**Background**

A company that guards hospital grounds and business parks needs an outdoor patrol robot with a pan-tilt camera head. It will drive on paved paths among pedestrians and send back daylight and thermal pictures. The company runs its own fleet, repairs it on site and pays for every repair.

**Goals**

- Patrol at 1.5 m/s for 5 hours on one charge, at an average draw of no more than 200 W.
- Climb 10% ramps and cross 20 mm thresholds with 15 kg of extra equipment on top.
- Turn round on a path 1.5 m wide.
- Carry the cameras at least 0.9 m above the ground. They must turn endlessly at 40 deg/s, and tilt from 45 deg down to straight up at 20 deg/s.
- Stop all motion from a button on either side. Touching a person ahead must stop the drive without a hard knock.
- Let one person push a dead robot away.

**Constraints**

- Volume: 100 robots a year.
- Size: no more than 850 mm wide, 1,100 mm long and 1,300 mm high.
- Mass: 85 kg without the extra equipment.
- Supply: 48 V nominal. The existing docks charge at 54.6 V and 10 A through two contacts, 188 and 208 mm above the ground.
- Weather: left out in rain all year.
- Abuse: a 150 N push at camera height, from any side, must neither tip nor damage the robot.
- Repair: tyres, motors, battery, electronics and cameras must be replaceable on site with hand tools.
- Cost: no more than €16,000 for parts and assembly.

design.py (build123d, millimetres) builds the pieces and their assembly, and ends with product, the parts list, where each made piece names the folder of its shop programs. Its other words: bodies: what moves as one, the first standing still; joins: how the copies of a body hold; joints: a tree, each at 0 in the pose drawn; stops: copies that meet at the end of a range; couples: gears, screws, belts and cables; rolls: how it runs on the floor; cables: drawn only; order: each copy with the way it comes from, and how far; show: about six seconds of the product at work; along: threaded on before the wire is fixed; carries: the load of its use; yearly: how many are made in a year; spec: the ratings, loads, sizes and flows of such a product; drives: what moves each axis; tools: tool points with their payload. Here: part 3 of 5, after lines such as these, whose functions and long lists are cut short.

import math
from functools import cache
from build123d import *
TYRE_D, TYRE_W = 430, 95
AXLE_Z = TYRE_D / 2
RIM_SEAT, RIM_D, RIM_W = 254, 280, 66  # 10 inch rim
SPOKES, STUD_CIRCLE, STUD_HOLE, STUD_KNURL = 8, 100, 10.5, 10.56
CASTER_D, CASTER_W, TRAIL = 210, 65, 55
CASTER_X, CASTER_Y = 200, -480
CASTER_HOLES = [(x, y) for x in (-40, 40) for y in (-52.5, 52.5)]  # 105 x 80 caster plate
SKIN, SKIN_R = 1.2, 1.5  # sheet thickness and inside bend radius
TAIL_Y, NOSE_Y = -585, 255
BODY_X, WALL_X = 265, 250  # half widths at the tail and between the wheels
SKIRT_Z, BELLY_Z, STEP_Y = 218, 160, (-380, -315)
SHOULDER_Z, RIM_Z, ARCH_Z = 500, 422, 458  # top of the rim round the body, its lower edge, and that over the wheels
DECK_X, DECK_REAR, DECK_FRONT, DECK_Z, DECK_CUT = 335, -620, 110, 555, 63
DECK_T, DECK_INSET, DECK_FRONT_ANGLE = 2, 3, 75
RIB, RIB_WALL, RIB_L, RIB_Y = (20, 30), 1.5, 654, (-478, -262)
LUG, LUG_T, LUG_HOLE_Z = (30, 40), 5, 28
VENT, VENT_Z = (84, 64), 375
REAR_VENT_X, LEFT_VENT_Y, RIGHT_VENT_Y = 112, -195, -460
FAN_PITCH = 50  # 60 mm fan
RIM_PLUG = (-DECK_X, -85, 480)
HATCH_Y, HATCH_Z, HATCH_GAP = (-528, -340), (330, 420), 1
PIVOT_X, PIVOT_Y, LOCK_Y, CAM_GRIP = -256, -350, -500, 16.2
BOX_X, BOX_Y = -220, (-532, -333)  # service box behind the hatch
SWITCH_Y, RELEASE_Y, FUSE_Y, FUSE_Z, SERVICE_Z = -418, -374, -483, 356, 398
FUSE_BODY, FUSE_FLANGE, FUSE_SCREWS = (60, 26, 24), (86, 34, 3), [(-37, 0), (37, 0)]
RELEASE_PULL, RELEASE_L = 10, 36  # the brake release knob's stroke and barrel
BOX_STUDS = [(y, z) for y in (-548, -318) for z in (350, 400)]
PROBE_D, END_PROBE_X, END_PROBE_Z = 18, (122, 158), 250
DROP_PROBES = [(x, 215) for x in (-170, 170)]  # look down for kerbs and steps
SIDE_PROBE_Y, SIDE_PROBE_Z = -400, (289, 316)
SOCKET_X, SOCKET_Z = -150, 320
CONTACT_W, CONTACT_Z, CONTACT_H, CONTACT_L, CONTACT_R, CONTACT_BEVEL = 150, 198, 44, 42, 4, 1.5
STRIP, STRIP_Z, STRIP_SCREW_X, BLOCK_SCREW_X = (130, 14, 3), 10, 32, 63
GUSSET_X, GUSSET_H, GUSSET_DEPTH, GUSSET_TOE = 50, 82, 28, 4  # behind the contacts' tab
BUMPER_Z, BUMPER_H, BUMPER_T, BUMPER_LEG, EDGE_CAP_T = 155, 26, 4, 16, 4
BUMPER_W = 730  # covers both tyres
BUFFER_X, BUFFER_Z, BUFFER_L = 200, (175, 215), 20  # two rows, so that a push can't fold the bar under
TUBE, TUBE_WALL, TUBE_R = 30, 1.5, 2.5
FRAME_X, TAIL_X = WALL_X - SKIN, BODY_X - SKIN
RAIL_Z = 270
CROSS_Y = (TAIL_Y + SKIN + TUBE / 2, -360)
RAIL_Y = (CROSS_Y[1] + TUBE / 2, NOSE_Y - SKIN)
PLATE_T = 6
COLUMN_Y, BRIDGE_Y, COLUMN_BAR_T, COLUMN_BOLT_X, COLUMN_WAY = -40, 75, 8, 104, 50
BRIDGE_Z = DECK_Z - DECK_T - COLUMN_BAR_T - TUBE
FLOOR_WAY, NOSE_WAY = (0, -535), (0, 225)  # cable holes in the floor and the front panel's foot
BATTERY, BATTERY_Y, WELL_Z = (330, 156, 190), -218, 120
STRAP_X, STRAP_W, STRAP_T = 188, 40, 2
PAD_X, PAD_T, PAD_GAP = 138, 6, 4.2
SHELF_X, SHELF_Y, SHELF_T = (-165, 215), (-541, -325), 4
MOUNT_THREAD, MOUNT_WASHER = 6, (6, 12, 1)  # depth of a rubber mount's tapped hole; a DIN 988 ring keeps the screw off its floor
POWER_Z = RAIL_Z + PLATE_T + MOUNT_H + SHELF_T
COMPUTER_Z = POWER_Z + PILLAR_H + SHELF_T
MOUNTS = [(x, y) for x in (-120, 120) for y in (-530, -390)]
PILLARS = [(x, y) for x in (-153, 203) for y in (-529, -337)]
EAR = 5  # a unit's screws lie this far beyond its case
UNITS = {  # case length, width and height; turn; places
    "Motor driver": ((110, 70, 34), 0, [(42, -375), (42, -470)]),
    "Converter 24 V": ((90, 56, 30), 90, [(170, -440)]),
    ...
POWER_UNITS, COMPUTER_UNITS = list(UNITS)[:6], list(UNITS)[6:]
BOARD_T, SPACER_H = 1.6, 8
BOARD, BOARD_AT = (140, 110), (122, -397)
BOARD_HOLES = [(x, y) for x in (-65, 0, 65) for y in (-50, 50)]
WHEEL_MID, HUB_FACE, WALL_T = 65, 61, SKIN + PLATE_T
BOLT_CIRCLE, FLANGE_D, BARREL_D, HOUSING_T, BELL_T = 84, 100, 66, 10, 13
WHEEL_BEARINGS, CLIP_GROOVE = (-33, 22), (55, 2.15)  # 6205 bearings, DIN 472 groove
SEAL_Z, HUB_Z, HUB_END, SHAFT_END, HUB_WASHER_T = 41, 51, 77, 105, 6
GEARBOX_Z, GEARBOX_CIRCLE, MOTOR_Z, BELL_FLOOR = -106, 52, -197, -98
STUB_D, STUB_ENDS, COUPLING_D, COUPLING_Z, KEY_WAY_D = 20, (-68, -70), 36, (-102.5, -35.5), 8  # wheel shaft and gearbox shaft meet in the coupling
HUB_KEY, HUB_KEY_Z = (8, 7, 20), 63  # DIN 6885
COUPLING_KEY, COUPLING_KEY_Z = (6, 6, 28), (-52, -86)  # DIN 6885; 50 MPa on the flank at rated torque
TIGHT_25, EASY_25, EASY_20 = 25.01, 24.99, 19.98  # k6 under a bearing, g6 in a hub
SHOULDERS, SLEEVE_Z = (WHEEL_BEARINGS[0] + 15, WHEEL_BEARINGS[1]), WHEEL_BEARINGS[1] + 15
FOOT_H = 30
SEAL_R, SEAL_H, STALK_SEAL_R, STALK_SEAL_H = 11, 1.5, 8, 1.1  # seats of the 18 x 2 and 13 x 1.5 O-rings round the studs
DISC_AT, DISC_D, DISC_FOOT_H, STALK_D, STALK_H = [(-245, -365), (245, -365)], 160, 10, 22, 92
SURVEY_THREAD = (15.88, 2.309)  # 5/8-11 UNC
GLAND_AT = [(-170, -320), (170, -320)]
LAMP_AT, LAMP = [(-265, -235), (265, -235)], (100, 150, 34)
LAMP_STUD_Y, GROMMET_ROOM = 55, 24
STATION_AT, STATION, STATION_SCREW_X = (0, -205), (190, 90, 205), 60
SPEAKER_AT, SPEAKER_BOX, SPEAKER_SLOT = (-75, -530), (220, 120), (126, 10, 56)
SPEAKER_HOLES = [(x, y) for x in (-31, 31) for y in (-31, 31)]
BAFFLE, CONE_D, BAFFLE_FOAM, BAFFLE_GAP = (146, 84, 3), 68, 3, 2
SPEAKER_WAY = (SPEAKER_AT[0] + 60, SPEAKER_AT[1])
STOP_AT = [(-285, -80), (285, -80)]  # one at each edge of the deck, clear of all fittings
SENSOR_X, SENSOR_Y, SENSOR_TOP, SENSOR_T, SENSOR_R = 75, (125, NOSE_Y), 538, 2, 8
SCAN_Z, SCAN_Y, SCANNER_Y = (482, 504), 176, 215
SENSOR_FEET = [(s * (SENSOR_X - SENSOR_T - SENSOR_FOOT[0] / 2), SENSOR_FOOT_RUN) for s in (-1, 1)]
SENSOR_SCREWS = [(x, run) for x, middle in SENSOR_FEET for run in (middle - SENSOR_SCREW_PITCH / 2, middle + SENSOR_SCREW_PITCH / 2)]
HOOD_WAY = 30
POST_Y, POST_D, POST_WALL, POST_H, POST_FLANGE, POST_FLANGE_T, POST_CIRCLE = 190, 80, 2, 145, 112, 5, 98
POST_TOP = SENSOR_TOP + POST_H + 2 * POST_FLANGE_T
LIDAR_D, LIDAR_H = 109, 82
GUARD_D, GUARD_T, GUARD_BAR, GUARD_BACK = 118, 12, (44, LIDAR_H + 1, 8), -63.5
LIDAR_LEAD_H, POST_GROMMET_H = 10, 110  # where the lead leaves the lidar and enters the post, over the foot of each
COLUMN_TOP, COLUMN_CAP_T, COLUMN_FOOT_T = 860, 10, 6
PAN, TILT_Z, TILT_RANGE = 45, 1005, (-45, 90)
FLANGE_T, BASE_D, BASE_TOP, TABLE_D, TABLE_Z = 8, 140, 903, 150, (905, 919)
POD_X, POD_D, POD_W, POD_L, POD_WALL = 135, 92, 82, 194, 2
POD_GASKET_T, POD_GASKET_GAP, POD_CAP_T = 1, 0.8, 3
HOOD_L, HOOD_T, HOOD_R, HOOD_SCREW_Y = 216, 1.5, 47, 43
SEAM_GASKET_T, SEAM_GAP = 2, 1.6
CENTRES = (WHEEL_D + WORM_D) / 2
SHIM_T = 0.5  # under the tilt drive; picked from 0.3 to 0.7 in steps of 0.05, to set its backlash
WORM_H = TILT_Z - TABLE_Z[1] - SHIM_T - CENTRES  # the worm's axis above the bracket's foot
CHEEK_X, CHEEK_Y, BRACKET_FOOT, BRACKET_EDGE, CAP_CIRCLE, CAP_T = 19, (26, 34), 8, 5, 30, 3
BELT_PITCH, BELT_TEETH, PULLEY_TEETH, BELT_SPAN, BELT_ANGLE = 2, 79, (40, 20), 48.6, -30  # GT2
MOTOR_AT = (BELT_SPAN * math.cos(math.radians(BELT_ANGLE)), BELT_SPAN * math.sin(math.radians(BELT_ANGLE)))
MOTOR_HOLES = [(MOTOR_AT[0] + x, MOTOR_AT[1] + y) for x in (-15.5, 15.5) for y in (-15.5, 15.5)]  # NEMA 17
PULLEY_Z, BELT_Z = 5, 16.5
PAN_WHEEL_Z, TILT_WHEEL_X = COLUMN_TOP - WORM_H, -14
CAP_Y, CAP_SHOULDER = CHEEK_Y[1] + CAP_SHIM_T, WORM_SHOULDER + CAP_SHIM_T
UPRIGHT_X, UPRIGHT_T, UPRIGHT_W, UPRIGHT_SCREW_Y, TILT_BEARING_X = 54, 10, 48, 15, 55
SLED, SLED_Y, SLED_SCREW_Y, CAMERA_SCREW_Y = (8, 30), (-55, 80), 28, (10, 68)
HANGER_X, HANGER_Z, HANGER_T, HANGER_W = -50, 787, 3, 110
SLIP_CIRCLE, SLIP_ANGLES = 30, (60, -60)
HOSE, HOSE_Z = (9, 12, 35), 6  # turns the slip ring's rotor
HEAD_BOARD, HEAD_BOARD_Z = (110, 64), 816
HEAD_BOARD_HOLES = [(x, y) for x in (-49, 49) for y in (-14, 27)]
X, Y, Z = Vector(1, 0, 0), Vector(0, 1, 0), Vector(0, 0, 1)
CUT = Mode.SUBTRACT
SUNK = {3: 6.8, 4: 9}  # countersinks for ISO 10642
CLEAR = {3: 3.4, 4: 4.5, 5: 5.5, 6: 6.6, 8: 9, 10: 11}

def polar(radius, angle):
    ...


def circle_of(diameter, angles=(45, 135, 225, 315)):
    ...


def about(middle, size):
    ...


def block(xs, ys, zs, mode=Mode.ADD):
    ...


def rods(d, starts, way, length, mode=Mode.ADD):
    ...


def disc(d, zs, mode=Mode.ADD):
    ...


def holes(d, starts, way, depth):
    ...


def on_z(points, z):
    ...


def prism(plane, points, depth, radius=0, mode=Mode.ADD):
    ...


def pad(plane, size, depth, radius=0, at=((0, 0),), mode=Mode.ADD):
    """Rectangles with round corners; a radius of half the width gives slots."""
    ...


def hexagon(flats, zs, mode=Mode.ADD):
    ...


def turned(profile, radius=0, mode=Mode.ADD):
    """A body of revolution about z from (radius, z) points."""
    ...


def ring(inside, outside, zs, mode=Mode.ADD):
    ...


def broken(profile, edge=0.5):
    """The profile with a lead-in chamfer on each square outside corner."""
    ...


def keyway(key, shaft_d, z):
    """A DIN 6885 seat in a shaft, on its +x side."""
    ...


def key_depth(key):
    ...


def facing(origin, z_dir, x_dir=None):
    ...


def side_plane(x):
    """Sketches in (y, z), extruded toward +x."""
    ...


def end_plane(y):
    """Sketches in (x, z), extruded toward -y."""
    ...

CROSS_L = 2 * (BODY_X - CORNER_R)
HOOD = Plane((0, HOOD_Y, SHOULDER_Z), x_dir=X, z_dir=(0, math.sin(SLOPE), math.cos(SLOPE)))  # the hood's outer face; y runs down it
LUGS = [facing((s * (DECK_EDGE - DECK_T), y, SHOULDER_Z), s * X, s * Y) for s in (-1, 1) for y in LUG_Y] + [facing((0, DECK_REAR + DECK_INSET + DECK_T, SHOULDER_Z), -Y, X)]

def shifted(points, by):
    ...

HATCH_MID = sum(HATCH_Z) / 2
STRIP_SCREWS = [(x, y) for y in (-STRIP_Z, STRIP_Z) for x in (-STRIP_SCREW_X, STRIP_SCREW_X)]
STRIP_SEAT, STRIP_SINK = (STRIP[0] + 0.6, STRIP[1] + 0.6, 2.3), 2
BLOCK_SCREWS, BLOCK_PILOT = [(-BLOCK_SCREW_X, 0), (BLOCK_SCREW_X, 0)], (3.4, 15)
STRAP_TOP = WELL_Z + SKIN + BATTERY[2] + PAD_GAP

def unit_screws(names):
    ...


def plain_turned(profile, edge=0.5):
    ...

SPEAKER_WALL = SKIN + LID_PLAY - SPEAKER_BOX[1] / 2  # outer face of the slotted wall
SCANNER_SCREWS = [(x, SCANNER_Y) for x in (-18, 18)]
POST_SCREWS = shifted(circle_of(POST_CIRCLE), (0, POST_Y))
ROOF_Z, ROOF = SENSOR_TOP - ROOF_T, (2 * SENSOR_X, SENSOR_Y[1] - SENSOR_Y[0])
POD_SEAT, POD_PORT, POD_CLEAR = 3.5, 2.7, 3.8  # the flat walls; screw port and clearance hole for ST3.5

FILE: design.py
@cache
def make_hood_gasket():
    """Shuts the ways for the hub screws"""
    with BuildPart() as gasket:
        pad(Plane.XY, (2 * HOOD_SCREW_Y + 20, 40), POD_GASKET_T, 4)
        holes(CLEAR[4], [(s * HOOD_SCREW_Y, 0, 0) for s in (-1, 1)], Z, POD_GASKET_T)
    return gasket.part


SLED_X = POD_W / 2 - POD_SEAT


@cache
def make_camera_sled():
    """x runs along the pod; its upper face lies against the pod's wall"""
    with BuildPart() as sled:
        pad(Plane.XY.offset(-SLED[0]), (SLED_Y[1] - SLED_Y[0], SLED[1]), SLED[0], 3, at=[(sum(SLED_Y) / 2, 0)])
        holes(4, [(s * y, 0, 0) for s in (-1, 1) for y in (SLED_SCREW_Y, HOOD_SCREW_Y)], -Z, SLED[0])
        with Locations(*[(y, 0, 0) for y in CAMERA_SCREW_Y]):
            CounterSinkHole(CLEAR[3] / 2, SUNK[3] / 2, counter_sink_angle=90)
    return sled.part


# Standard parts

FLATS = {3: 5.5, 4: 7, 5: 8, 6: 10, 8: 13, 10: 16, 12: 18, 16: 24}
KEYS = {3: 2.5, 4: 3, 5: 4, 6: 5, 8: 6}


def shank(d, length, top=0):
    tip = min(0.12 * d, 0.6)
    return [(0, -length), (d / 2 - tip, -length), (d / 2, tip - length), (d / 2, top)]


@cache
def make_cap_screw(d, length):
    head = {3: 5.5, 4: 7, 5: 8.5, 6: 10, 8: 13}[d] / 2
    with BuildPart() as screw:  # ISO 4762
        turned(shank(d, length) + [(head, 0), (head, 0.9 * d), (0.9 * head, d), (0, d)])
        hexagon(KEYS[d], (0.45 * d, d), CUT)
    return screw.part


@cache
def make_button_screw(d, length):
    head, high = {3: 5.7, 4: 7.6, 5: 9.5, 6: 10.5}[d] / 2, 0.55 * d
    with BuildPart() as screw:  # ISO 7380
        turned(shank(d, length) + [(head, 0), (head, 0.15 * high), (0.85 * head, 0.55 * high), (0.5 * head, high), (0, high)])
        hexagon(0.6 * d, (0.3 * high, high), CUT)
    return screw.part


@cache
def make_sunk_screw(d, length):
    with BuildPart() as screw:  # ISO 10642
        turned(shank(d, length, -0.62 * d) + [(1.12 * d, 0), (0, 0)])
        hexagon(0.6 * d, (-0.4 * d, 0), CUT)
    return screw.part


@cache
def make_tapping_screw(d, length):
    head, high = 0.95 * d, 0.83 * d
    with BuildPart() as screw:
        turned([(0, -length), (0.1 * d, -length), (d / 2, 0.8 * d - length), (d / 2, 0), (head, 0), (head, 0.55 * high), (0.66 * head, high), (0, high)])
        pad(Plane.XY.offset(high / 2), (d, d / 5), high, mode=CUT)
        pad(Plane.XY.offset(high / 2), (d / 5, d), high, mode=CUT)
    return screw.part


@cache
def make_hex_bolt(d, length):
    with BuildPart() as bolt:  # ISO 4017
        turned(shank(d, length) + [(0, 0)])
        hexagon(FLATS[d], (0, 0.64 * d))
    return bolt.part


@cache
def make_set_screw(d, length):
    with BuildPart() as screw:  # ISO 4026
        turned(shank(d, length) + [(0, 0)])
        hexagon(d / 2, (-0.39 * length, 0), CUT)
    return screw.part


@cache
def make_wheel_stud():
    with BuildPart() as stud:
        turned(shank(10, 30, -8) + [(STUD_KNURL / 2, -8), (STUD_KNURL / 2, 0), (9, 0), (9, 3), (8, 4), (0, 4)])
    return stud.part


@cache
def make_nut(d, high, flats=None, insert=0):
    flats = flats or FLATS[d]
    with BuildPart() as nut:
        hexagon(flats, (0, high))
        if insert:
            turned([(0, high), (0.47 * flats, high), (0.4 * flats, high + insert), (0, high + insert)])
        disc(d, (0, high + insert), CUT)
    return nut.part


@cache
def make_ring(inside, outside, high):
    """Washers and ring nuts."""
    with BuildPart() as piece:
        ring(inside, outside, (0, high))
    return piece.part


@cache
def make_rivet_nut(d, shank_d, outside, head, length):
    """Closed below; drawn without the bulge that its setting tool pulls up behind the sheets"""
    with BuildPart() as nut:
        turned([(0, -length), (shank_d / 2, -length), (shank_d / 2, 0), (outside / 2, 0), (outside / 2, head), (d / 2, head), (d / 2, 2 - length), (0, 2 - length)])
    return nut.part


@cache
def make_clinch_nut(d, shank_d, outside, high):
    with BuildPart() as nut:
        turned([(d / 2, -0.9), (shank_d / 2, -0.9), (shank_d / 2, 0), (outside / 2, 0), (outside / 2, high), (d / 2, high)])
    return nut.part


@cache
def make_bearing_ring(bore, outside, width, outer):
    race = bore + 0.32 * (outside - bore)
    return plain_turned([(race / 2, 0), (outside / 2, 0), (outside / 2, width), (race / 2, width)] if outer else [(bore / 2, 0), (race / 2, 0), (race / 2, width), (bore / 2, width)], 0.3)


@cache
def make_lip_seal(shaft, outside):
    a, b = shaft / 2, outside / 2
    with BuildPart() as seal:
        turned([(a, 0), (b, 0), (b, 7), (b - 1.5, 7), (b - 1.5, 1.8), (a + 2.5, 1.8), (a + 2.5, 6), (a, 5.5), (a, 4.5), (a + 1, 2.5), (a, 0.8)])
    return seal.part


@cache
def make_bore_clip(bore, groove, thickness):
    with BuildPart() as clip:  # DIN 472
        ring(bore - 6, groove, (0, thickness))
        rods(7, [(s * 7.5, 4.5 - bore / 2, 0) for s in (-1, 1)], Z, thickness)
        holes(2.5, [(s * 7.5, 4 - bore / 2, 0) for s in (-1, 1)], Z, thickness)
        block((-4, 4), (-groove, 0), (0, thickness), CUT)
    return clip.part


@cache
def make_key(key):
    with BuildPart() as piece:  # DIN 6885 A, on the floor of its seat
        pad(Plane.XY, (key[2], key[0]), key[1], key[0] / 2)
        chamfer(piece.edges().filter_by(Axis.Z, reverse=True), 0.3)
    return piece.part


@cache
def make_o_ring(bore, cord):
    with BuildPart() as piece:
        Torus((bore + cord) / 2, cord / 2)
    return piece.part


@cache
def make_dowel(d, length):
    return plain_turned([(0, 0), (d / 2, 0), (d / 2, length), (0, length)], d / 10)  # ISO 2338, or hardened to ISO 8734


@cache
def make_round(d, high):
    with BuildPart() as piece:
        disc(d, (0, high))
    return piece.part


@cache
def make_gland():
    with BuildPart() as gland:  # M16 x 1.5; its slit insert lets a lead's plug pass
        turned([(0, -8), (8, -8), (8, 0), (7.6, 0), (7.6, 5.5), (10.6, 5.5), (10.6, 19), (7.6, 25), (0, 25)])
        hexagon(19, (0, 3.5))
        disc(10, (-8, 25), CUT)
    return gland.part


@cache
def make_grommet(hole, panel, leads):
    """Pushed in by its tapered bead; its membrane is pierced for each lead and slit to the rim, or without leads left open"""
    lip = hole / 2 + 2.5
    with BuildPart() as grommet:
        turned([(0, -2), (hole / 2 - 0.5, -2), (hole / 2 + 1, -0.5), (hole / 2 + 1, 0), (hole / 2, 0), (hole / 2, panel), (lip, panel), (lip, panel + 2), (hole / 2 - 2, panel + 2), (hole / 2 - 2, 0), (0, 0)])
        holes(4.2 if leads else hole - 4, on_z(leads or [(0, 0)], 0), -Z, 2)
    return grommet.part


@cache
def make_blind_grommet(hole, panel):
    r = hole / 2
    with BuildPart() as grommet:
        turned([(0, -2), (r - 0.5, -2), (r + 1, -0.5), (r + 1, 0), (r, 0), (r, panel), (r + 3, panel), (r + 3, panel + 2), (r, panel + 4.5), (r / 2, panel + 6), (0, panel + 6)])
    return grommet.part


@cache
def make_rubber_mount(d, high, stud):
    """M6 stud below, tapped hole above."""
    with BuildPart() as mount:
        disc(d, (0, high))
        disc(6, (-stud, 0))
        disc(6, (high - MOUNT_THREAD, high), CUT)
    return mount.part


@cache
def make_pillar(d, flats, high, stud):
    """Hexagon spacer: stud below, tapped hole above."""
    with BuildPart() as pillar:
        hexagon(flats, (0, high))
        disc(d, (-stud, 0))
        disc(d, (high - min(2.4 * d, high - 2), high), CUT)
    return pillar.part


# Bought wheels


def tread(radius, half_width, count, notch):
    """Staggered notches across both shoulders."""
    for side in (-1, 1):
        with Locations(*[Rot(0, 0, (k + (side > 0) / 2) * 360 / count) * Pos(radius, 0, side * half_width) * Rot(0, -side * 22, 0) for k in range(count)]):
            Box(*notch, mode=CUT)


@cache
def make_drive_tyre():
    r, bead, w = TYRE_D / 2, RIM_SEAT / 2, TYRE_W / 2
    half = [(r, 4), (r - 4, 4), (r - 4, 7), (r - 0.3, 7), (r - 1.5, 19), (r - 5.5, 19), (r - 6, 22), (r - 2, 22)]
    with BuildPart() as tyre:
        with BuildSketch(Plane.XZ):
            with BuildLine():
                Polyline((r, 0), *half)
                Spline(half[-1], (r - 8, 37), (r - 22, w - 1.5), (r - 42, w), (r - 62, w - 7), (RIM_D / 2 + 1, 30))
                Polyline((RIM_D / 2 + 1, 30), (RIM_D / 2, 28), (bead, 28), (bead, 19), (RIM_D / 2, 21))
                Spline((RIM_D / 2, 21), (r - 58, w - 13), (r - 38, w - 7), (r - 18, 31), (r - 12, 0))
                mirror(about=Plane.XZ)
            make_face()
        revolve(axis=Axis.Z)
        tread(r - 6, 34, 44, (11, 6, 26))
    return tyre.part


RIM_FACE = 97


@cache
def make_drive_rim():
    """In the wheel drive's coordinates; four studs on a 100 mm circle."""
    seat, lip, (inner, outer) = RIM_SEAT / 2, RIM_D / 2, about(WHEEL_MID, RIM_W - 2)
    with BuildSketch(Plane.XY.offset(RIM_FACE - 18)) as spokes:
        with PolarLocations(0, SPOKES, 22.5):
            with BuildSketch(mode=Mode.PRIVATE) as spoke:
                with BuildLine():
                    ThreePointArc((28, -6), (80, -1), (seat - 2, -20))
                    Line((seat - 2, -20), (seat - 1, 8))
                    ThreePointArc((seat - 1, 8), (80, 7), (28, 6))
                    Line((28, 6), (28, -6))
                make_face()
            add(spoke.sketch)
    with BuildPart() as rim:
        turned([(seat - 5, inner), (lip, inner), (lip, inner + 4), (seat, inner + 4), (seat, outer - 4), (lip, outer - 4), (lip, outer), (seat + 3, outer + 1), (seat - 5, outer - 2)])
        turned([(27.1, HUB_FACE), (64, HUB_FACE), (64, HUB_FACE + 9), (33, HUB_FACE + 9), (33, RIM_FACE + 3), (27.1, RIM_FACE + 3)])
        extrude(spokes.sketch, 17)
        holes(CLEAR[10], on_z(circle_of(STUD_CIRCLE), HUB_FACE), Z, 9)
    return rim.part


@cache
def make_wheel_cap():
    top = RIM_FACE + 3
    with BuildPart() as cap:
        turned([(25, top - 10), (27.1, top - 10), (27.1, top), (31, top), (31, top + 5), (27, top + 9), (0, top + 10), (0, top + 7), (25, top + 6)])
    return cap.part


CASTER_H = RAIL_Z - SKIN
CASTER_AXLE = (0, -TRAIL, CASTER_D / 2 - CASTER_H)
FORK_X = 38


@cache
def make_caster_top():
    with BuildPart() as top:
        pad(Plane.XY.offset(-4), (110, 135), 4, 10)
        disc(80, (-14, -4))
        disc(16, (-26, -14))  # king pin
        holes(CLEAR[10], on_z(CASTER_HOLES, 0), -Z, 4)
    return top.part


@cache
def make_caster_fork():
    _, y, z = CASTER_AXLE
    with BuildPart() as fork:
        ring(16.1, 86, (-22, -14))
        pad(Plane.XY.offset(-26), (2 * FORK_X + 8, 62), 4, at=[(0, -1)])
        disc(16.1, (-26, -14), CUT)
        for x in (-FORK_X - 4, FORK_X):
            prism(side_plane(x), [(-32, -26), (30, -26), (22, -60), (y + 17, z - 6), (y - 17, z + 6)], 4)
            rods(36, [(x, y, z)], X, 4)
        rods(12, [(-FORK_X - 4, y, z)], X, 2 * FORK_X + 24)  # axle bolt
        for x, length in ((-FORK_X - 12, 8), (FORK_X + 4, 11)):
            with BuildSketch(side_plane(x)):
                with Locations((y, z)):
                    RegularPolygon(9, 6, major_radius=False)
            extrude(amount=length)
    return fork.part


@cache
def make_caster_rim():
    half = [(6.05, FORK_X - 0.3), (17, FORK_X - 0.3), (17, 6), (40, 6), (46, 24), (58, 27), (58, 24), (50, 22)]
    with BuildPart() as rim:
        turned([(r, -z) for r, z in half] + half[::-1])
        with BuildSketch(Plane.XY.offset(-12)):  # the bolts through its halves
            with PolarLocations(29, 4, 45):
                RegularPolygon(6.5, 6, major_radius=False)
        extrude(amount=24)
    return rim.part


@cache
def make_caster_tyre():
    r, w = CASTER_D / 2, CASTER_W / 2
    with BuildPart() as tyre:
        with BuildSketch(Plane.XZ):
            with BuildLine():
                Polyline((r, 0), (r, 5), (r - 3, 5), (r - 3, 8), (r - 0.4, 8))
                Spline((r - 0.4, 8), (r - 4, 22), (r - 14, w - 1.5), (r - 26, w), (60, 26))
                Polyline((60, 26), (58, 24), (50, 22), (50, 16), (62, 19))
                Spline((62, 19), (r - 26, w - 6), (r - 13, 21), (r - 8, 0))
                mirror(about=Plane.XZ)
            make_face()
        revolve(axis=Axis.Z)
        tread(r - 3, 22, 28, (7, 5, 20))
    return tyre.part


# Bought gearmotor, in the wheel drive's coordinates: the motor stands along +x

MOTOR_ENDS = (44, 134, 168, 188)  # where motor, brake and encoder begin and end
LEVER_X, LEVER_R, LEVER_SWING = 153, 57, 10  # the brake's hand release


@cache
def make_gearbox():
    with BuildPart() as case:
        disc(60, (MOTOR_Z + 31, GEARBOX_Z))
        disc(39.97, (GEARBOX_Z, GEARBOX_Z + 3))
        pad(Plane.XY.offset(MOTOR_Z - 31), (62, 62), 62, 5)
        pad(Plane((31, 0, MOTOR_Z), x_dir=Y, z_dir=X), (60, 60), MOTOR_ENDS[0] - 31, 5)
        disc(20.1, (GEARBOX_Z - 20, GEARBOX_Z + 3), CUT)
        holes(5, on_z(circle_of(GEARBOX_CIRCLE), GEARBOX_Z), -Z, 11)
    return case.part


@cache
def make_gearbox_shaft():
    with BuildPart() as shaft:
        turned(broken([(0, GEARBOX_Z - 20), (EASY_20 / 2, GEARBOX_Z - 20), (EASY_20 / 2, STUB_ENDS[1]), (0, STUB_ENDS[1])]))
        keyway(COUPLING_KEY, STUB_D, COUPLING_KEY_Z[1])
    return shaft.part


@cache
def make_drive_motor():
    start, end = MOTOR_ENDS[:2]
    with BuildPart() as motor:
        pad(Plane((start, 0, MOTOR_Z), x_dir=Y, z_dir=X), (60, 60), end - start, 9)
        block((end - 30, end - 8), (-12, 12), (MOTOR_Z + 30, MOTOR_Z + 46))  # plug
    return motor.part


@cache
def make_motor_brake():
    with BuildPart() as brake:
        rods(58, [(MOTOR_ENDS[1], 0, MOTOR_Z)], X, MOTOR_ENDS[2] - MOTOR_ENDS[1])
        for s in (-1, 1):
            holes(5.1, [(LEVER_X, s * 29, MOTOR_Z)], -s * Y, 5)
        block((MOTOR_ENDS[2], MOTOR_ENDS[2] + 3), (-7, 7), (MOTOR_Z + 23, MOTOR_Z + LEVER_R + 7))  # seat of the release cable's sheath
        holes(4.2, [(MOTOR_ENDS[2], 0, MOTOR_Z + LEVER_R)], X, 3)
    return brake.part


@cache
def make_brake_lever():
    """A stirrup round the brake; pulled up, it lifts the armature, and the brake's springs bring it back."""
    with BuildPart() as lever:
        rods(68, [(LEVER_X - 4, 0, MOTOR_Z)], X, 8)
        holes(62, [(LEVER_X - 4, 0, MOTOR_Z)], X, 8)
        block(about(LEVER_X, 8), (-40, 40), (MOTOR_Z - 40, MOTOR_Z - 5), CUT)
        for s in (-1, 1):
            rods(5, [(LEVER_X, s * 33, MOTOR_Z)], -s * Y, 8)
        block(about(LEVER_X, 4), (-4, 4), (MOTOR_Z + 32, MOTOR_Z + LEVER_R + 5))
    return lever.part


@cache
def make_motor_encoder():
    with BuildPart() as encoder:
        rods(44, [(MOTOR_ENDS[2], 0, MOTOR_Z)], X, MOTOR_ENDS[3] - MOTOR_ENDS[2])
    return encoder.part


# Bought parts of the head


@cache
def make_stepper():
    with BuildPart() as motor:  # NEMA 17
        block(about(0, 42.3), about(0, 42.3), (-40, 0))
        chamfer(motor.edges().filter_by(Axis.Z), 4.5)
        disc(22, (0, 2))
        disc(5.1, (-7, 2), CUT)
        holes(3, on_z(shifted(MOTOR_HOLES, (-MOTOR_AT[0], -MOTOR_AT[1])), 0), -Z, 4.5)
    return motor.part


@cache
def make_stepper_shaft():
    with BuildPart() as shaft:
        disc(5, (-7, 24))
        block((2, 3), (-3, 3), (7, 24), CUT)
    return shaft.part


@cache
def make_pulley(teeth, bore, hub, rim, screw):
    """GT2; a groove and the set screw lie along +x."""
    r = teeth * BELT_PITCH / (2 * math.pi) - 0.254
    with BuildPart() as pulley:
        for d, zs in ((hub, (0, 7)), (rim, (7, 8)), (2 * r, (8, 15)), (rim, (15, 16))):
            ring(bore, d, zs)
        with Locations((0, 0, 11.5)), PolarLocations(r, teeth):
            Box(1.5, 1.25, 7, mode=CUT)
        holes(screw, [(0, 0, 3.5)], X, hub)
    return pulley.part


PULLEY_R = [n * BELT_PITCH / (2 * math.pi) for n in PULLEY_TEETH]
BELT_LEAN = math.asin((PULLEY_R[0] - PULLEY_R[1]) / BELT_SPAN)
BELT_RUN = BELT_SPAN * math.cos(BELT_LEAN)
BELT_WRAP = (PULLEY_R[0] * (math.pi + 2 * BELT_LEAN), PULLEY_R[1] * (math.pi - 2 * BELT_LEAN))


def belt_point(s, out):
    """The point s along the pitch line from the large pulley's far side, and out from that line; the belt is symmetric."""
    (big, small), s = PULLEY_R, abs(s)
    if s < BELT_WRAP[0] / 2:
        return polar(big + out, 180 - math.degrees(s / big))
    s -= BELT_WRAP[0] / 2
    x, y = polar(big + out, 90 - math.degrees(BELT_LEAN))
    if s < BELT_RUN:
        return x + s * math.cos(BELT_LEAN), y - s * math.sin(BELT_LEAN)
    x, y = polar(small + out, 90 - math.degrees(BELT_LEAN + (s - BELT_RUN) / small))
    return x + BELT_SPAN, y


@cache
def make_belt():
    step = (sum(BELT_WRAP) + 2 * BELT_RUN) / BELT_TEETH
    tooth = [(-0.55, -0.254), (-0.3, -0.95), (0.3, -0.95), (0.55, -0.254)]
    upper = [belt_point(k * step + u, out) for k in range(BELT_TEETH // 2 + 1) for u, out in tooth if k * step + u > 0]
    near, far = belt_point(BELT_WRAP[0] / 2, 0.38), belt_point(BELT_WRAP[0] / 2 + BELT_RUN, 0.38)
    with BuildPart() as belt:
        with BuildSketch(Plane.XY.offset(-3)):
            with BuildLine():
                Line(near, far)
                ThreePointArc(far, (BELT_SPAN + PULLEY_R[1] + 0.38, 0), (far[0], -far[1]))
                Line((far[0], -far[1]), (near[0], -near[1]))
                ThreePointArc((near[0], -near[1]), (-PULLEY_R[0] - 0.38, 0), near)
            make_face()
            Polygon(*[(x, -y) for x, y in upper], *upper[::-1], align=None, mode=CUT)
        extrude(amount=6)
    return belt.part


@cache
def make_spindle_nut():
    with BuildPart() as nut:  # KM 5
        turned([(12.5, 0), (19, 0), (19, 5), (16, 7), (12.5, 7)])
        with PolarLocations(19, 4):
            Box(4, 5, 14, mode=CUT)
    return nut.part


@cache
def make_slip_ring():
    """The fixed capsule; its flange lies under z = 0."""
    with BuildPart() as capsule:
        turned([(0, -26), (11, -26), (11, -2.5), (19, -2.5), (19, 0), (11, 0), (11, 5), (4.05, 5), (4.05, -10), (0, -10)])
        holes(CLEAR[3], on_z(circle_of(SLIP_CIRCLE, SLIP_ANGLES), 0), -Z, 2.5)
    return capsule.part


ROTOR_TOP = 13


@cache
def make_slip_ring_rotor():
    with BuildPart() as rotor:
        turned([(0, -10), (4, -10), (4, HOSE_Z), (4.7, HOSE_Z), (4.7, ROTOR_TOP), (0, ROTOR_TOP)])
    return rotor.part


@cache
def make_home_switch(length):
    with BuildPart() as switch:  # M6 barrel; its face is z = 0
        disc(6, (-length, 0))
    return switch.part


CAMERA_X = (SLED_X - SLED[0] - 50, SLED_X - SLED[0])


@cache
def make_camera(length, lens):
    with BuildPart() as camera:
        pad(end_plane(length - 8), (50, 48), length, 4, at=[(sum(CAMERA_X) / 2, 0)])
        rods(lens, [(sum(CAMERA_X) / 2, length - 8, 0)], Y, POD_L / 2 - 3 - (length - 8))
        holes(3, [(CAMERA_X[1], y, 0) for y in CAMERA_SCREW_Y], -X, 6)
    return camera.part


# Bought electrics inside the body

TERMINAL_H = 8


@cache
def make_unit(name):
    """A cased unit with two screw ears, cooling ribs and a terminal strip on top."""
    length, width, height = UNITS[name][0]
    with BuildPart() as unit:
        pad(Plane.XY, (length, width), height, 3)
        pad(Plane.XY, (length + 4 * EAR, width / 2), 2, 2)
        pad(Plane.XY.offset(height), (length - 10, 14), TERMINAL_H, 1)
        if width > 50:
            pad(Plane.XY.offset(height - 4), (length, 3), 4, at=[(0, s * y) for s in (-1, 1) for y in range(12, width // 2 - 3, 6)], mode=CUT)
        holes(CLEAR[4], [(s * (length / 2 + EAR), 0, 0) for s in (-1, 1)], Z, 2)
    return unit.part


BATTERY_POSTS = [(x, -50) for x in (-130, -100, 100, 130, 0)]  # load plus and minus, charge plus and minus, data socket


@cache
def make_battery():
    with BuildPart() as battery:
        pad(Plane.XY.offset(3), BATTERY[:2], BATTERY[2] - 3, 6)
        pad(Plane.XY, (24, BATTERY[1] - 20), 3, 6, at=[(x, 0) for x in (-115, 0, 115)])  # runners, between which water drains
        rods(16, on_z(BATTERY_POSTS, BATTERY[2]), Z, 10)
    return battery.part


@cache
def make_fan():
    with BuildPart() as fan:
        pad(Plane.XY, (60, 60), 25, 4)
        disc(57, (0, 25), CUT)
        disc(26, (0, 23))
        with PolarLocations(20, 4):
            Box(20, 3, 3, align=(Align.CENTER, Align.CENTER, Align.MIN))
        with Locations((0, 0, 14)), PolarLocations(19.5, 7):
            Box(15, 1, 17, rotation=(40, 0, 0))
        holes(3.4, on_z(circle_of(FAN_PITCH * math.sqrt(2)), 0), Z, 25)
    return fan.part


@cache
def make_panel_part(d, head, high, deep):
    """A probe or socket: bezel in front of the panel, threaded barrel behind."""
    with BuildPart() as part:
        turned([(0, -deep), (d / 2, -deep), (d / 2, 0), (head / 2, 0), (head / 2, high - 1), (head / 2 - 1, high), (d / 2 - 1, high), (d / 2 - 1, high - 0.6), (0, high - 0.6)])
    return part.part


@cache
def make_main_switch():
    with BuildPart() as switch:
        turned([(0, -30), (11, -30), (11, 0), (20, 0), (20, 6), (0, 6)])
        pad(Plane.XY.offset(6), (36, 9), 16, 3)
    return switch.part


@cache
def make_fuse_block():
    """The fuses lie under its cover in front of the panel, the terminals behind."""
    with BuildPart() as fuses:
        pad(Plane.XY.offset(-FUSE_BODY[2]), FUSE_BODY[:2], FUSE_BODY[2], 2)
        pad(Plane.XY, FUSE_FLANGE[:2], FUSE_FLANGE[2], 4)
        pad(Plane.XY.offset(FUSE_FLANGE[2]), (FUSE_BODY[0] + 2, FUSE_BODY[1] + 2), 13, 3)
        holes(CLEAR[4], on_z(FUSE_SCREWS, 0), Z, FUSE_FLANGE[2])
    return fuses.part


RELEASE_CABLES = [(0, -3), (0, 3)]


@cache
def make_release_barrel():
    with BuildPart() as barrel:
        turned([(0, -RELEASE_L), (10, -RELEASE_L), (10, 0), (13, 0), (13, 4), (3.05, 4), (3.05, -29 + RELEASE_PULL), (6.1, -29 + RELEASE_PULL), (6.1, -33.5), (0, -33.5)])
        holes(4.2, on_z(RELEASE_CABLES, -RELEASE_L), Z, 3)
    return barrel.part


@cache
def make_release_knob():
    """Pulled and twisted, it holds both brakes open, and stands in the way of the hatch."""
    with BuildPart() as knob:
        turned([(0, -33), (6, -33), (6, -29), (3, -29), (3, 4), (6, 4), (6, 24), (15, 27), (15, 35), (12, 37), (0, 37)])
    return knob.part


@cache
def make_stop_button():
    with BuildPart() as button:
        turned([(0, -45), (11, -45), (11, 0), (14.7, 0), (14.7, 11), (9, 11), (9, 20), (20, 20), (20, 32), (14, 38), (0, 39)])
    return button.part


@cache
def make_speaker():
    with BuildPart() as speaker:
        pad(Plane.XY.offset(-2), (78, 78), 2, 8)
        turned([(0, 0), (34, 0), (22, 16), (26, 16), (26, 32), (0, 32)])
        turned([(0, -2), (33, -2), (10, 12), (0, 9)], mode=CUT)
        holes(CLEAR[4], on_z(SPEAKER_HOLES, 0), -Z, 2)
    return speaker.part


@cache
def make_lock_barrel():
    with BuildPart() as barrel:
        disc(19, (-16, 0))
        block((-10, 10), (-8, 8), (-16, 0), Mode.INTERSECT)
        turned([(0, 0), (11.5, 0), (11.5, 1), (10, 2.5), (0, 2.5)])
        disc(13.1, (-16, 2.5), CUT)
    return barrel.part


@cache
def make_lock_plug():
    with BuildPart() as plug:
        disc(13, (-CAM_GRIP, 2.5))
        pad(Plane.XY.offset(-CAM_GRIP - 1.8), (7, 7), 1.8)
        disc(5, (-CAM_GRIP - 2, -8), CUT)
        block((-4, 4), (-1, 1), (-6, 2.5), CUT)
    return plug.part


@cache
def make_lock_cam():
    with BuildPart() as cam:
        pad(Plane.XY.offset(-2), (46, 16), 2, 8, at=[(15, 0)])
        pad(Plane.XY.offset(-2), (7.05, 7.05), 2, mode=CUT)
    return cam.part


PIN_L = HATCH_Z[1] - HATCH_Z[0] + 2 * SKIN


@cache
def make_hatch_pin():
    with BuildPart() as pin:
        turned(shank(5, PIN_L + 3.5) + [(4, 0), (4, 2), (0, 2)])
        ring(4, 6, (-PIN_L - 1.35, -PIN_L - 0.6), CUT)
    return pin.part


@cache
def make_e_clip():
    with BuildPart() as clip:  # DIN 6799
        ring(4, 9, (0, 0.7))
        prism(Plane.XY, [(0, -1.6), (5, -2.6), (5, 2.6), (0, 1.6)], 0.7, mode=CUT)
    return clip.part


# Bought fittings outside


EDGE_L, EDGE_HOLLOW = BUMPER_W - 2 * EDGE_CAP_T, 16


@cache
def make_safety_edge():
    with BuildPart() as edge:
        with BuildSketch(side_plane(-EDGE_L / 2)):
            with BuildLine():
                Polyline((13, 13), (-13, 13), (-13, 0), (13, 0), close=True)
            make_face()
            with Locations((0, 13)):
                Circle(13)
                Circle(EDGE_HOLLOW / 2, mode=CUT)
        extrude(amount=EDGE_L)
    return edge.part


@cache
def make_edge_cap():
    with BuildPart() as cap:
        pad(side_plane(EDGE_L / 2), (28, 27), EDGE_CAP_T, 6, at=[(0, 13.5)])
        rods(EDGE_HOLLOW, [(EDGE_L / 2, 0, 13)], -X, 6)
    return cap.part

@cache
def make_rod_antenna(top, whip):
    """Stands on its foot; its lead runs down through the deck in a hollow M16 stud."""
    high = top - DECK_Z - FOOT_H
    end = high - whip
    tip = [(2, end), (2, high), (0, high)] if whip else [(0, end)]
    with BuildPart() as antenna:
        turned([(0, -FOOT_H - 14), (8, -FOOT_H - 14), (8, 0), (14, 0), (14, 4), (12, 5), (12, 35), (10, 37), (10, end - 26), (11.5, end - 25), (11.5, end - 2), (9.5, end), *tip])
    return antenna.part


@cache
def make_stub_antenna(high, d, stud):
    with BuildPart() as antenna:
        turned([(0, -stud), (5, -stud), (5, SEAL_H), (SEAL_R, SEAL_H), (SEAL_R, 0), (13, 0), (13, 6), (6.5, 18), (6.5, 48), (d / 2, 52), (d / 2, high - 2), (d / 4, high), (0, high)])
    return antenna.part


@cache
def make_disc_antenna():
    r = DISC_D / 2
    with BuildPart() as antenna:
        with BuildSketch(Plane.XZ):
            with BuildLine():
                Polyline((0, 38), (0, 19), (SURVEY_THREAD[0] / 2, 19), (SURVEY_THREAD[0] / 2, 0), (18, 0), (22, 6), (r - 6, 10), (r, 14), (r, 18))
                Spline((r, 18), (r - 14, 26), (r / 2, 34), (0, 38), tangents=((-0.5, 1), (-1, 0)))
            make_face()
        revolve(axis=Axis.Z)
        rods(10, [(0, 36, 9)], -Z, 14)  # socket
    return antenna.part


@cache
def make_lamp_base():
    with BuildPart() as base:
        pad(Plane.XY, LAMP[:2], 12, 12)
        chamfer(base.edges().group_by(Axis.Z)[-1], 4)
        rods(4, [(0, s * LAMP_STUD_Y, 0) for s in (-1, 1)], -Z, 10)
        disc(GROMMET_ROOM, (0, 3), CUT)
    return base.part


@cache
def make_lamp_lens():
    with BuildPart() as lens:
        pad(Plane.XY.offset(12), (LAMP[0] - 14, LAMP[1] - 14), LAMP[2] - 12, 11)
        fillet(lens.edges().group_by(Axis.Z)[-1], 9)
        pad(Plane.XY.offset(LAMP[2] - 1), (LAMP[0] - 36, 2), 1, at=[(0, 12 * k) for k in range(-4, 5)], mode=CUT)
    return lens.part


@cache
def make_beacon_base():
    with BuildPart() as base:
        turned([(0, -14), (8, -14), (8, SEAL_H), (SEAL_R, SEAL_H), (SEAL_R, 0), (45, 0), (45, 30), (43, 34), (0, 34)])
    return base.part


@cache
def make_beacon_lens():
    with BuildPart() as lens:
        turned([(0, 34), (43, 34), (41, 108), (0, 112)])
        fillet(lens.edges().filter_by(GeomType.CIRCLE).sort_by(Axis.Z)[-1], 14)
    return lens.part


@cache
def make_air_sensor():
    length, width, height = STATION
    with BuildPart() as case:
        pad(Plane.XY.offset(10), (length, width), height - 10, width / 2)
        fillet(case.edges().group_by(Axis.Z)[-1], 5)
        pad(Plane.XY, (length + 8, width + 8), 10, width / 2 + 4)
        holes(5, [(s * STATION_SCREW_X, 0, 0) for s in (-1, 1)], Z, 12)
        disc(GROMMET_ROOM, (0, 3), CUT)
    return case.part


@cache
def make_air_louvres():
    rear = -STATION[1] / 2
    with BuildPart() as shield:
        block((-45, 45), (rear - 26, rear), (50, 150))
        for k in range(10):
            pad(Plane.XY.offset(50 + 11 * k), (130, 38), 6, 4, at=[(0, rear - 19)])
    return shield.part


@cache
def make_scanner():
    """Hangs under z = 0."""
    with BuildPart() as scanner:
        pad(Plane.XY.offset(-24), (60, 60), 24, 8)
        turned([(0, -24), (28, -24), (25, -48), (0, -50)])
        holes(3, [(x, 0, 0) for x, _ in SCANNER_SCREWS], -Z, 7)
    return scanner.part


@cache
def make_lidar_body():
    r = LIDAR_D / 2
    with BuildPart() as lidar:
        turned([(0, 0), (r, 0), (r, 20), (r - 4, 20), (r - 4, 64), (r, 64), (r, LIDAR_H - 2), (r - 2, LIDAR_H), (0, LIDAR_H)])
        rods(10, [(0, 0, LIDAR_LEAD_H)], -Y, -GUARD_BACK)  # its lead's bush
        holes(4, on_z(circle_of(POST_CIRCLE), 0), Z, 9)
    return lidar.part


@cache
def make_lidar_window():
    with BuildPart() as window:
        ring(LIDAR_D - 8, LIDAR_D - 1, (20, 64))
    return window.part


# Where the copies stand. Of a pair, the left one (or the pan axis's) comes first.

HERE = Location()
AXLES = [facing((s * WALL_X, 0, AXLE_Z), s * X, Z) for s in (-1, 1)]
CASTERS = [Pos(s * CASTER_X, CASTER_Y, CASTER_H) for s in (-1, 1)]
MAST = Pos(0, COLUMN_Y, 0)
HEAD = MAST * Rot(0, 0, PAN)
TILT_ENDS = [HEAD * facing((0, 0, TILT_Z), s * X, Z) for s in (-1, 1)]
TILT = TILT_ENDS[1]
UPRIGHTS = [HEAD * facing((s * UPRIGHT_X, 0, TILT_Z), s * X, s * Y) for s in (-1, 1)]
PODS = [HEAD * Pos(-POD_X, 0, TILT_Z) * Rot(0, 180, 0), HEAD * Pos(POD_X, 0, TILT_Z)]
HALVES = [HEAD * Rot(0, 0, 180), HEAD]
WHEELS = [HEAD * Pos(0, 0, PAN_WHEEL_Z), TILT * Pos(0, 0, TILT_WHEEL_X)]
BRACKETS = [MAST * facing((CENTRES, 0, COLUMN_TOP), -Z, -X), HEAD * Pos(TILT_WHEEL_X, 0, TABLE_Z[1] + SHIM_T)]
WORMS = [at * facing((0, 0, WORM_H), -Y, toward) for at, toward in zip(BRACKETS, (X, Z))]
MOTOR_PLATES = [at * facing((0, -CHEEK_Y[1], WORM_H), -Y, X) * Rot(0, 0, turn) for at, turn in zip(BRACKETS, (120, 0))]
CAPS = [at * facing((0, CAP_Y, WORM_H), Y, -X) for at in BRACKETS]
LARGE_PULLEYS = [at * Pos(0, 0, PULLEY_Z) * Rot(0, 0, BELT_ANGLE + 90) for at in MOTOR_PLATES]
ROTORS = [at * Pos(*MOTOR_AT) * Rot(0, 0, BELT_ANGLE + 90 + 180 / PULLEY_TEETH[1]) for at in MOTOR_PLATES]
SLEDS = [at * facing((SLED_X, 0, 0), X, Y) for at in PODS]
BOARD_FACE = Pos(*BOARD_AT, COMPUTER_Z + SPACER_H)
HEAD_BOARD_FACE = MAST * facing((HANGER_X - HANGER_T - SPACER_H, 0, HEAD_BOARD_Z), -X, -Y)
CONTACTS = facing((0, TAIL_Y, CONTACT_Z), -Y, X)
BUMPER = facing((0, NOSE_Y + BUFFER_L, BUMPER_Z), Y, -X)
BUFFERS = [facing((x, NOSE_Y, z), Y) for x in (-BUFFER_X, BUFFER_X) for z in BUFFER_Z]
GRILLES = [facing((REAR_VENT_X, TAIL_Y + SKIN, VENT_Z), Y, -X), facing((-FRAME_X, LEFT_VENT_Y, VENT_Z), X, Y), facing((TAIL_X, RIGHT_VENT_Y, VENT_Z), -X, -Y)]
PROBES = [facing((s * x, TAIL_Y, END_PROBE_Z), -Y) for s in (-1, 1) for x in END_PROBE_X] + [facing((s * BODY_X, SIDE_PROBE_Y, z), s * X) for s in (-1, 1) for z in SIDE_PROBE_Z]
PROBES += [facing((s * x, NOSE_Y, END_PROBE_Z), Y) for s in (-1, 1) for x in END_PROBE_X] + [facing((x, y, BELLY_Z), -Z) for x, y in DROP_PROBES]
SOCKET = facing((SOCKET_X, TAIL_Y, SOCKET_Z), -Y)
SWITCH, RELEASE, SERVICE = (facing((BOX_X - SKIN, y, z), -X, Z) for y, z in ((SWITCH_Y, HATCH_MID), (RELEASE_Y, HATCH_MID), (FUSE_Y, SERVICE_Z)))
FUSES = facing((BOX_X - SKIN, FUSE_Y, FUSE_Z), -X, -Y)
LOCK = facing((-BODY_X, LOCK_Y, HATCH_MID), -X, -Y)
PIVOT = Pos(PIVOT_X, PIVOT_Y, HATCH_Z[1] + SKIN)
NOSE_GLAND = facing((NOSE_WAY[0], NOSE_Y, NOSE_WAY[1]), Y)
HOOD_GLAND = Location(HOOD) * Pos(0, HOOD_WAY, -SKIN)
SPEAKER = Pos(*SPEAKER_AT, DECK_Z)
SLOT_WALL = SPEAKER * facing((0, SPEAKER_WALL + SKIN, SPEAKER_SLOT[2]), Y, -X)
SPEAKER_BACK = BAFFLE_GAP + BAFFLE[2] + 2  # of its flange
POST = Pos(0, POST_Y, 0)
SEAM = HEAD * Pos(0, (SEAM_GAP - SEAM_GASKET_T) / 2, 0)
UNDER_DECK = DECK_Z - DECK_T
FLIP = Rot(180, 0, 0)


def spots(points, z, frames=(HERE,), turn=HERE):
    """The same points at height z in each of the frames."""
    return [frame * Pos(x, y, z) * turn for frame in frames for x, y in points]


def along(frames, *heights, turn=HERE):
    return [frame * Pos(0, 0, z) * turn for frame in frames for z in heights]


def behind(frames, panel=SKIN):
    """Where the nuts of panel parts sit."""
    return along(frames, -panel, turn=FLIP)


def key_seats(frames, key, shaft_d, *heights):
    return [frame * facing((shaft_d / 2 - key_depth(key), 0, z), X, Z) for frame in frames for z in heights]


BRIDGES_Y = (COLUMN_Y - BRIDGE_Y, COLUMN_Y + BRIDGE_Y)
RAIL_X, RAIL_MID = FRAME_X - TUBE / 2, RAIL_Z + TUBE / 2
CASTER_BOLTS = [(s * CASTER_X + x, CASTER_Y + y) for s in (-1, 1) for x, y in CASTER_HOLES]

AT = {
    # chassis
    "Rail": [facing((s * RAIL_X, RAIL_Y[0], RAIL_MID), Y, X) for s in (-1, 1)],
    "Cross tube": [facing((-FRAME_X, y, z), X, Y) for y, z in [(CROSS_Y[1], RAIL_MID)] + [(y, BRIDGE_Z + TUBE / 2) for y in BRIDGES_Y]],
    "Tail tube": [facing((-CROSS_L / 2, CROSS_Y[0], RAIL_MID), X, Y)],
    "Post": [Pos(s * RAIL_X, y, RAIL_Z + TUBE) for s in (-1, 1) for y in BRIDGES_Y],
    "Drive plate": AXLES,
    "Caster plate": [Pos(0, 0, RAIL_Z + PLATE_T) * Rot(0, 180, 0), Pos(0, 0, RAIL_Z)],
    "Column bar": [Pos(s * COLUMN_BOLT_X, COLUMN_Y, BRIDGE_Z + TUBE) for s in (-1, 1)],
    "Floor": [HERE], "Left panel": [HERE], "Right panel": [HERE], "Rear panel": [HERE], "Front panel": [HERE], "Shoulder": [HERE],
    "Battery well": [Pos(0, BATTERY_Y, WELL_Z)],
    "Tab gusset": [facing((s * GUSSET_X - SKIN / 2, TAIL_Y + SKIN, RAIL_Z - SKIN), X, Y) for s in (-1, 1)],
    "Grille": GRILLES, "Vent hood": along(GRILLES, SKIN),
    "Rim plug": along([facing(RIM_PLUG, -X)], -SKIN),
    "Deck lug": LUGS,
    "Strap nut": spots([(s * STRAP_X, BATTERY_Y) for s in (-1, 1)], BELLY_Z, turn=FLIP),
    "Floor grommet": [Pos(*FLOOR_WAY, RAIL_Z - SKIN)], "Hood grommet": [HOOD_GLAND], "Deck grommet": spots([SPEAKER_WAY, STATION_AT] + LAMP_AT, UNDER_DECK), "Column grommet": along([MAST], UNDER_DECK),
    # hatch
    "Service box": [HERE], "Hatch": [HERE], "Hatch pin": [PIVOT],
    "Hatch washer": spots([(PIVOT_X, PIVOT_Y)], HATCH_Z[0]),
    "Hatch clip": [PIVOT * Pos(0, 0, -PIN_L - 1.3) * Rot(0, 0, 180)],
    "Lock barrel": [LOCK], "Lock plug": [LOCK], "Lock nut": behind([LOCK]), "Lock cam": along([LOCK], -CAM_GRIP), "Cam screw": behind([LOCK], CAM_GRIP + 2),
    "Main switch": [SWITCH], "Switch nut": behind([SWITCH]) + spots(STOP_AT, UNDER_DECK, turn=FLIP),
    "Service socket": [SERVICE], "Charging socket": [SOCKET], "Socket nut": behind([SERVICE, SOCKET, RELEASE]),
    "Release barrel": [RELEASE], "Release knob": [RELEASE],
    "Fuse block": [FUSES], "Fuse screw": spots(FUSE_SCREWS, FUSE_FLANGE[2], [FUSES]), "Fuse nut": spots(FUSE_SCREWS, -SKIN, [FUSES], FLIP),
    "Box stud": [facing((-BODY_X, y, z), X) for y, z in BOX_STUDS],
    "Box nut": [facing((SKIN - TAIL_X, y, z), X) for y, z in BOX_STUDS],
    # tail and nose
    "Probe": PROBES, "Probe nut": behind(PROBES),
    "Fan": along(GRILLES[:1], SKIN),
    "Fan screw": spots(circle_of(FAN_PITCH * math.sqrt(2)), 0, GRILLES[:1], FLIP),
    "Contact block": [CONTACTS],
    "Contact strip": spots([(0, -STRIP_Z), (0, STRIP_Z)], CONTACT_L - STRIP_SINK, [CONTACTS]),
    "Strip screw": spots(STRIP_SCREWS, CONTACT_L - STRIP_SINK + STRIP[2], [CONTACTS]),
    "Strip sleeve": spots(STRIP_SCREWS, 0, [CONTACTS]), "Strip washer": spots(STRIP_SCREWS, 0, [CONTACTS], FLIP), "Strip nut": spots(STRIP_SCREWS, -1, [CONTACTS], FLIP),
    "Block screw": spots(BLOCK_SCREWS, -SKIN, [CONTACTS], FLIP),
    "Bumper mount": BUFFERS, "Bumper nut": behind(BUFFERS), "Bumper screw": along(BUFFERS, BUFFER_L + BUMPER_T + MOUNT_WASHER[2]),
    "Bumper bar": [BUMPER], "Safety edge": along([BUMPER], BUMPER_T), "Edge cap": [BUMPER * Pos(0, 0, BUMPER_T) * Rot(0, 0, turn) for turn in (0, 180)],
    "Gland": [NOSE_GLAND] + spots(GLAND_AT, DECK_Z),
    "Gland nut": behind([NOSE_GLAND]) + spots(GLAND_AT, UNDER_DECK, turn=FLIP),
    "Sensor wall": [HERE], "Sensor brow": [HERE], "Sensor roof": [HERE],
    "Sensor back": [facing((0, SENSOR_Y[0] + SENSOR_R + SENSOR_T, (SHOULDER_Z + ROOF_Z) / 2), -Y, X)],
    "Sensor foot": spots(SENSOR_FEET, 0, [Location(HOOD)]),
    "Housing screw": spots(SENSOR_SCREWS, -SKIN, [Location(HOOD)], FLIP),
    "Scanning lidar": [Pos(0, SCANNER_Y, ROOF_Z)],
    "Scanner screw": spots(SCANNER_SCREWS, SENSOR_TOP),
    "Post flange": along([POST], SENSOR_TOP), "Lidar post": along([POST], SENSOR_TOP + POST_FLANGE_T), "Lidar flange": along([POST], POST_TOP - POST_FLANGE_T),
    "Post screw": spots(POST_SCREWS, SENSOR_TOP + POST_FLANGE_T),
    "Post grommet": [POST * facing((0, 3 - POST_D / 2, SENSOR_TOP + POST_FLANGE_T + POST_GROMMET_H), -Y)],
    "Guard bar": [POST * facing((0, GUARD_BACK, POST_TOP + GUARD_BAR[1] / 2), Y, X)], "Guard ring": along([POST], POST_TOP + GUARD_BAR[1]),
    "Lidar": along([POST], POST_TOP), "Lidar window": along([POST], POST_TOP),
    "Lidar screw": spots(POST_SCREWS, POST_TOP - POST_FLANGE_T, turn=FLIP),
    # wheel drives
    **dict.fromkeys(["Gearbox", "Gearbox shaft", "Drive motor", "Motor brake", "Brake lever", "Motor encoder", "Motor bell", "Coupling", "Bearing housing", "Wheel shaft", "Seal sleeve", "Wheel hub", "Drive rim", "Wheel cap"], AXLES),
    "Gearbox screw": spots(circle_of(GEARBOX_CIRCLE), BELL_FLOOR, AXLES),
    "Coupling key": key_seats(AXLES, COUPLING_KEY, STUB_D, *COUPLING_KEY_Z),
    "Coupling screw": along(key_seats(AXLES, COUPLING_KEY, STUB_D, *COUPLING_KEY_Z), COUPLING_KEY[1] + 6),
    "Wheel bearing inner": along(AXLES, *WHEEL_BEARINGS), "Wheel bearing outer": along(AXLES, *WHEEL_BEARINGS),
    "Wheel circlip": along(AXLES, SLEEVE_Z),
    "Wheel seal": along(AXLES, SEAL_Z + 7, turn=FLIP),
    "Housing bolt": spots(circle_of(BOLT_CIRCLE), HOUSING_T, AXLES),
    "Hub key": key_seats(AXLES, HUB_KEY, 25, HUB_KEY_Z),
    "Hub washer": along(AXLES, HUB_END), "Hub nut": along(AXLES, HUB_END + HUB_WASHER_T),
    "Wheel stud": spots(circle_of(STUD_CIRCLE), HUB_Z, AXLES, FLIP),
    "Wheel nut": spots(circle_of(STUD_CIRCLE), HUB_FACE + 9, AXLES),
    "Drive tyre": along(AXLES, WHEEL_MID),
    # casters
    "Caster top": CASTERS, "Caster fork": CASTERS,
    **dict.fromkeys(["Caster rim", "Caster tyre"], [at * facing(CASTER_AXLE, X) for at in CASTERS]),
    "Caster bolt": spots(CASTER_BOLTS, RAIL_Z + PLATE_T),
    "Caster nut": spots(CASTER_BOLTS, CASTER_H - 4, turn=FLIP),
    # battery and electronics
    "Battery": [Pos(0, BATTERY_Y, WELL_Z + SKIN)],
    "Battery pad": [Pos(s * PAD_X, BATTERY_Y, STRAP_TOP - PAD_T) for s in (-1, 1)],
    "Battery strap": [Pos(0, BATTERY_Y, 0)],
    "Strap screw": spots([(s * STRAP_X, BATTERY_Y) for s in (-1, 1)], BELLY_Z + SKIN + STRAP_T),
    "Plate mount": spots(MOUNTS, RAIL_Z + PLATE_T), "Mount screw": spots(MOUNTS, POWER_Z + MOUNT_WASHER[2]),
    "Mount washer": along(BUFFERS, BUFFER_L + BUMPER_T) + spots(MOUNTS, POWER_Z),
    "Power plate": [Pos(0, 0, POWER_Z)], "Computer plate": [Pos(0, 0, COMPUTER_Z)],
    "Pillar": spots(PILLARS, POWER_Z), "Pillar nut": spots(PILLARS, POWER_Z - SHELF_T, turn=FLIP), "Pillar screw": spots(PILLARS, COMPUTER_Z),
    **{name: spots(places, POWER_Z if name in POWER_UNITS else COMPUTER_Z, turn=Rot(0, 0, turn)) for name, (_, turn, places) in UNITS.items()},
    "Power screw": spots(unit_screws(POWER_UNITS), POWER_Z + 2),
    "Computer screw": spots(unit_screws(COMPUTER_UNITS), COMPUTER_Z + 2),
    "Controller board": [BOARD_FACE], "Head board": [HEAD_BOARD_FACE],
    "Board spacer": spots(BOARD_HOLES, -SPACER_H, [BOARD_FACE]) + spots(HEAD_BOARD_HOLES, -SPACER_H, [HEAD_BOARD_FACE]),
    "Board screw": spots(BOARD_HOLES, BOARD_T, [BOARD_FACE]) + spots(HEAD_BOARD_HOLES, BOARD_T, [HEAD_BOARD_FACE]),
    # deck
    "Deck": [HERE], "Deck rib": [facing((-RIB_L / 2, y, UNDER_DECK - RIB[1] / 2), X, Y) for y in RIB_Y], "Deck gasket": [Pos(0, 0, SHOULDER_Z)],
    "Deck screw": spots([(0, LUG_HOLE_Z)], DECK_T, LUGS),
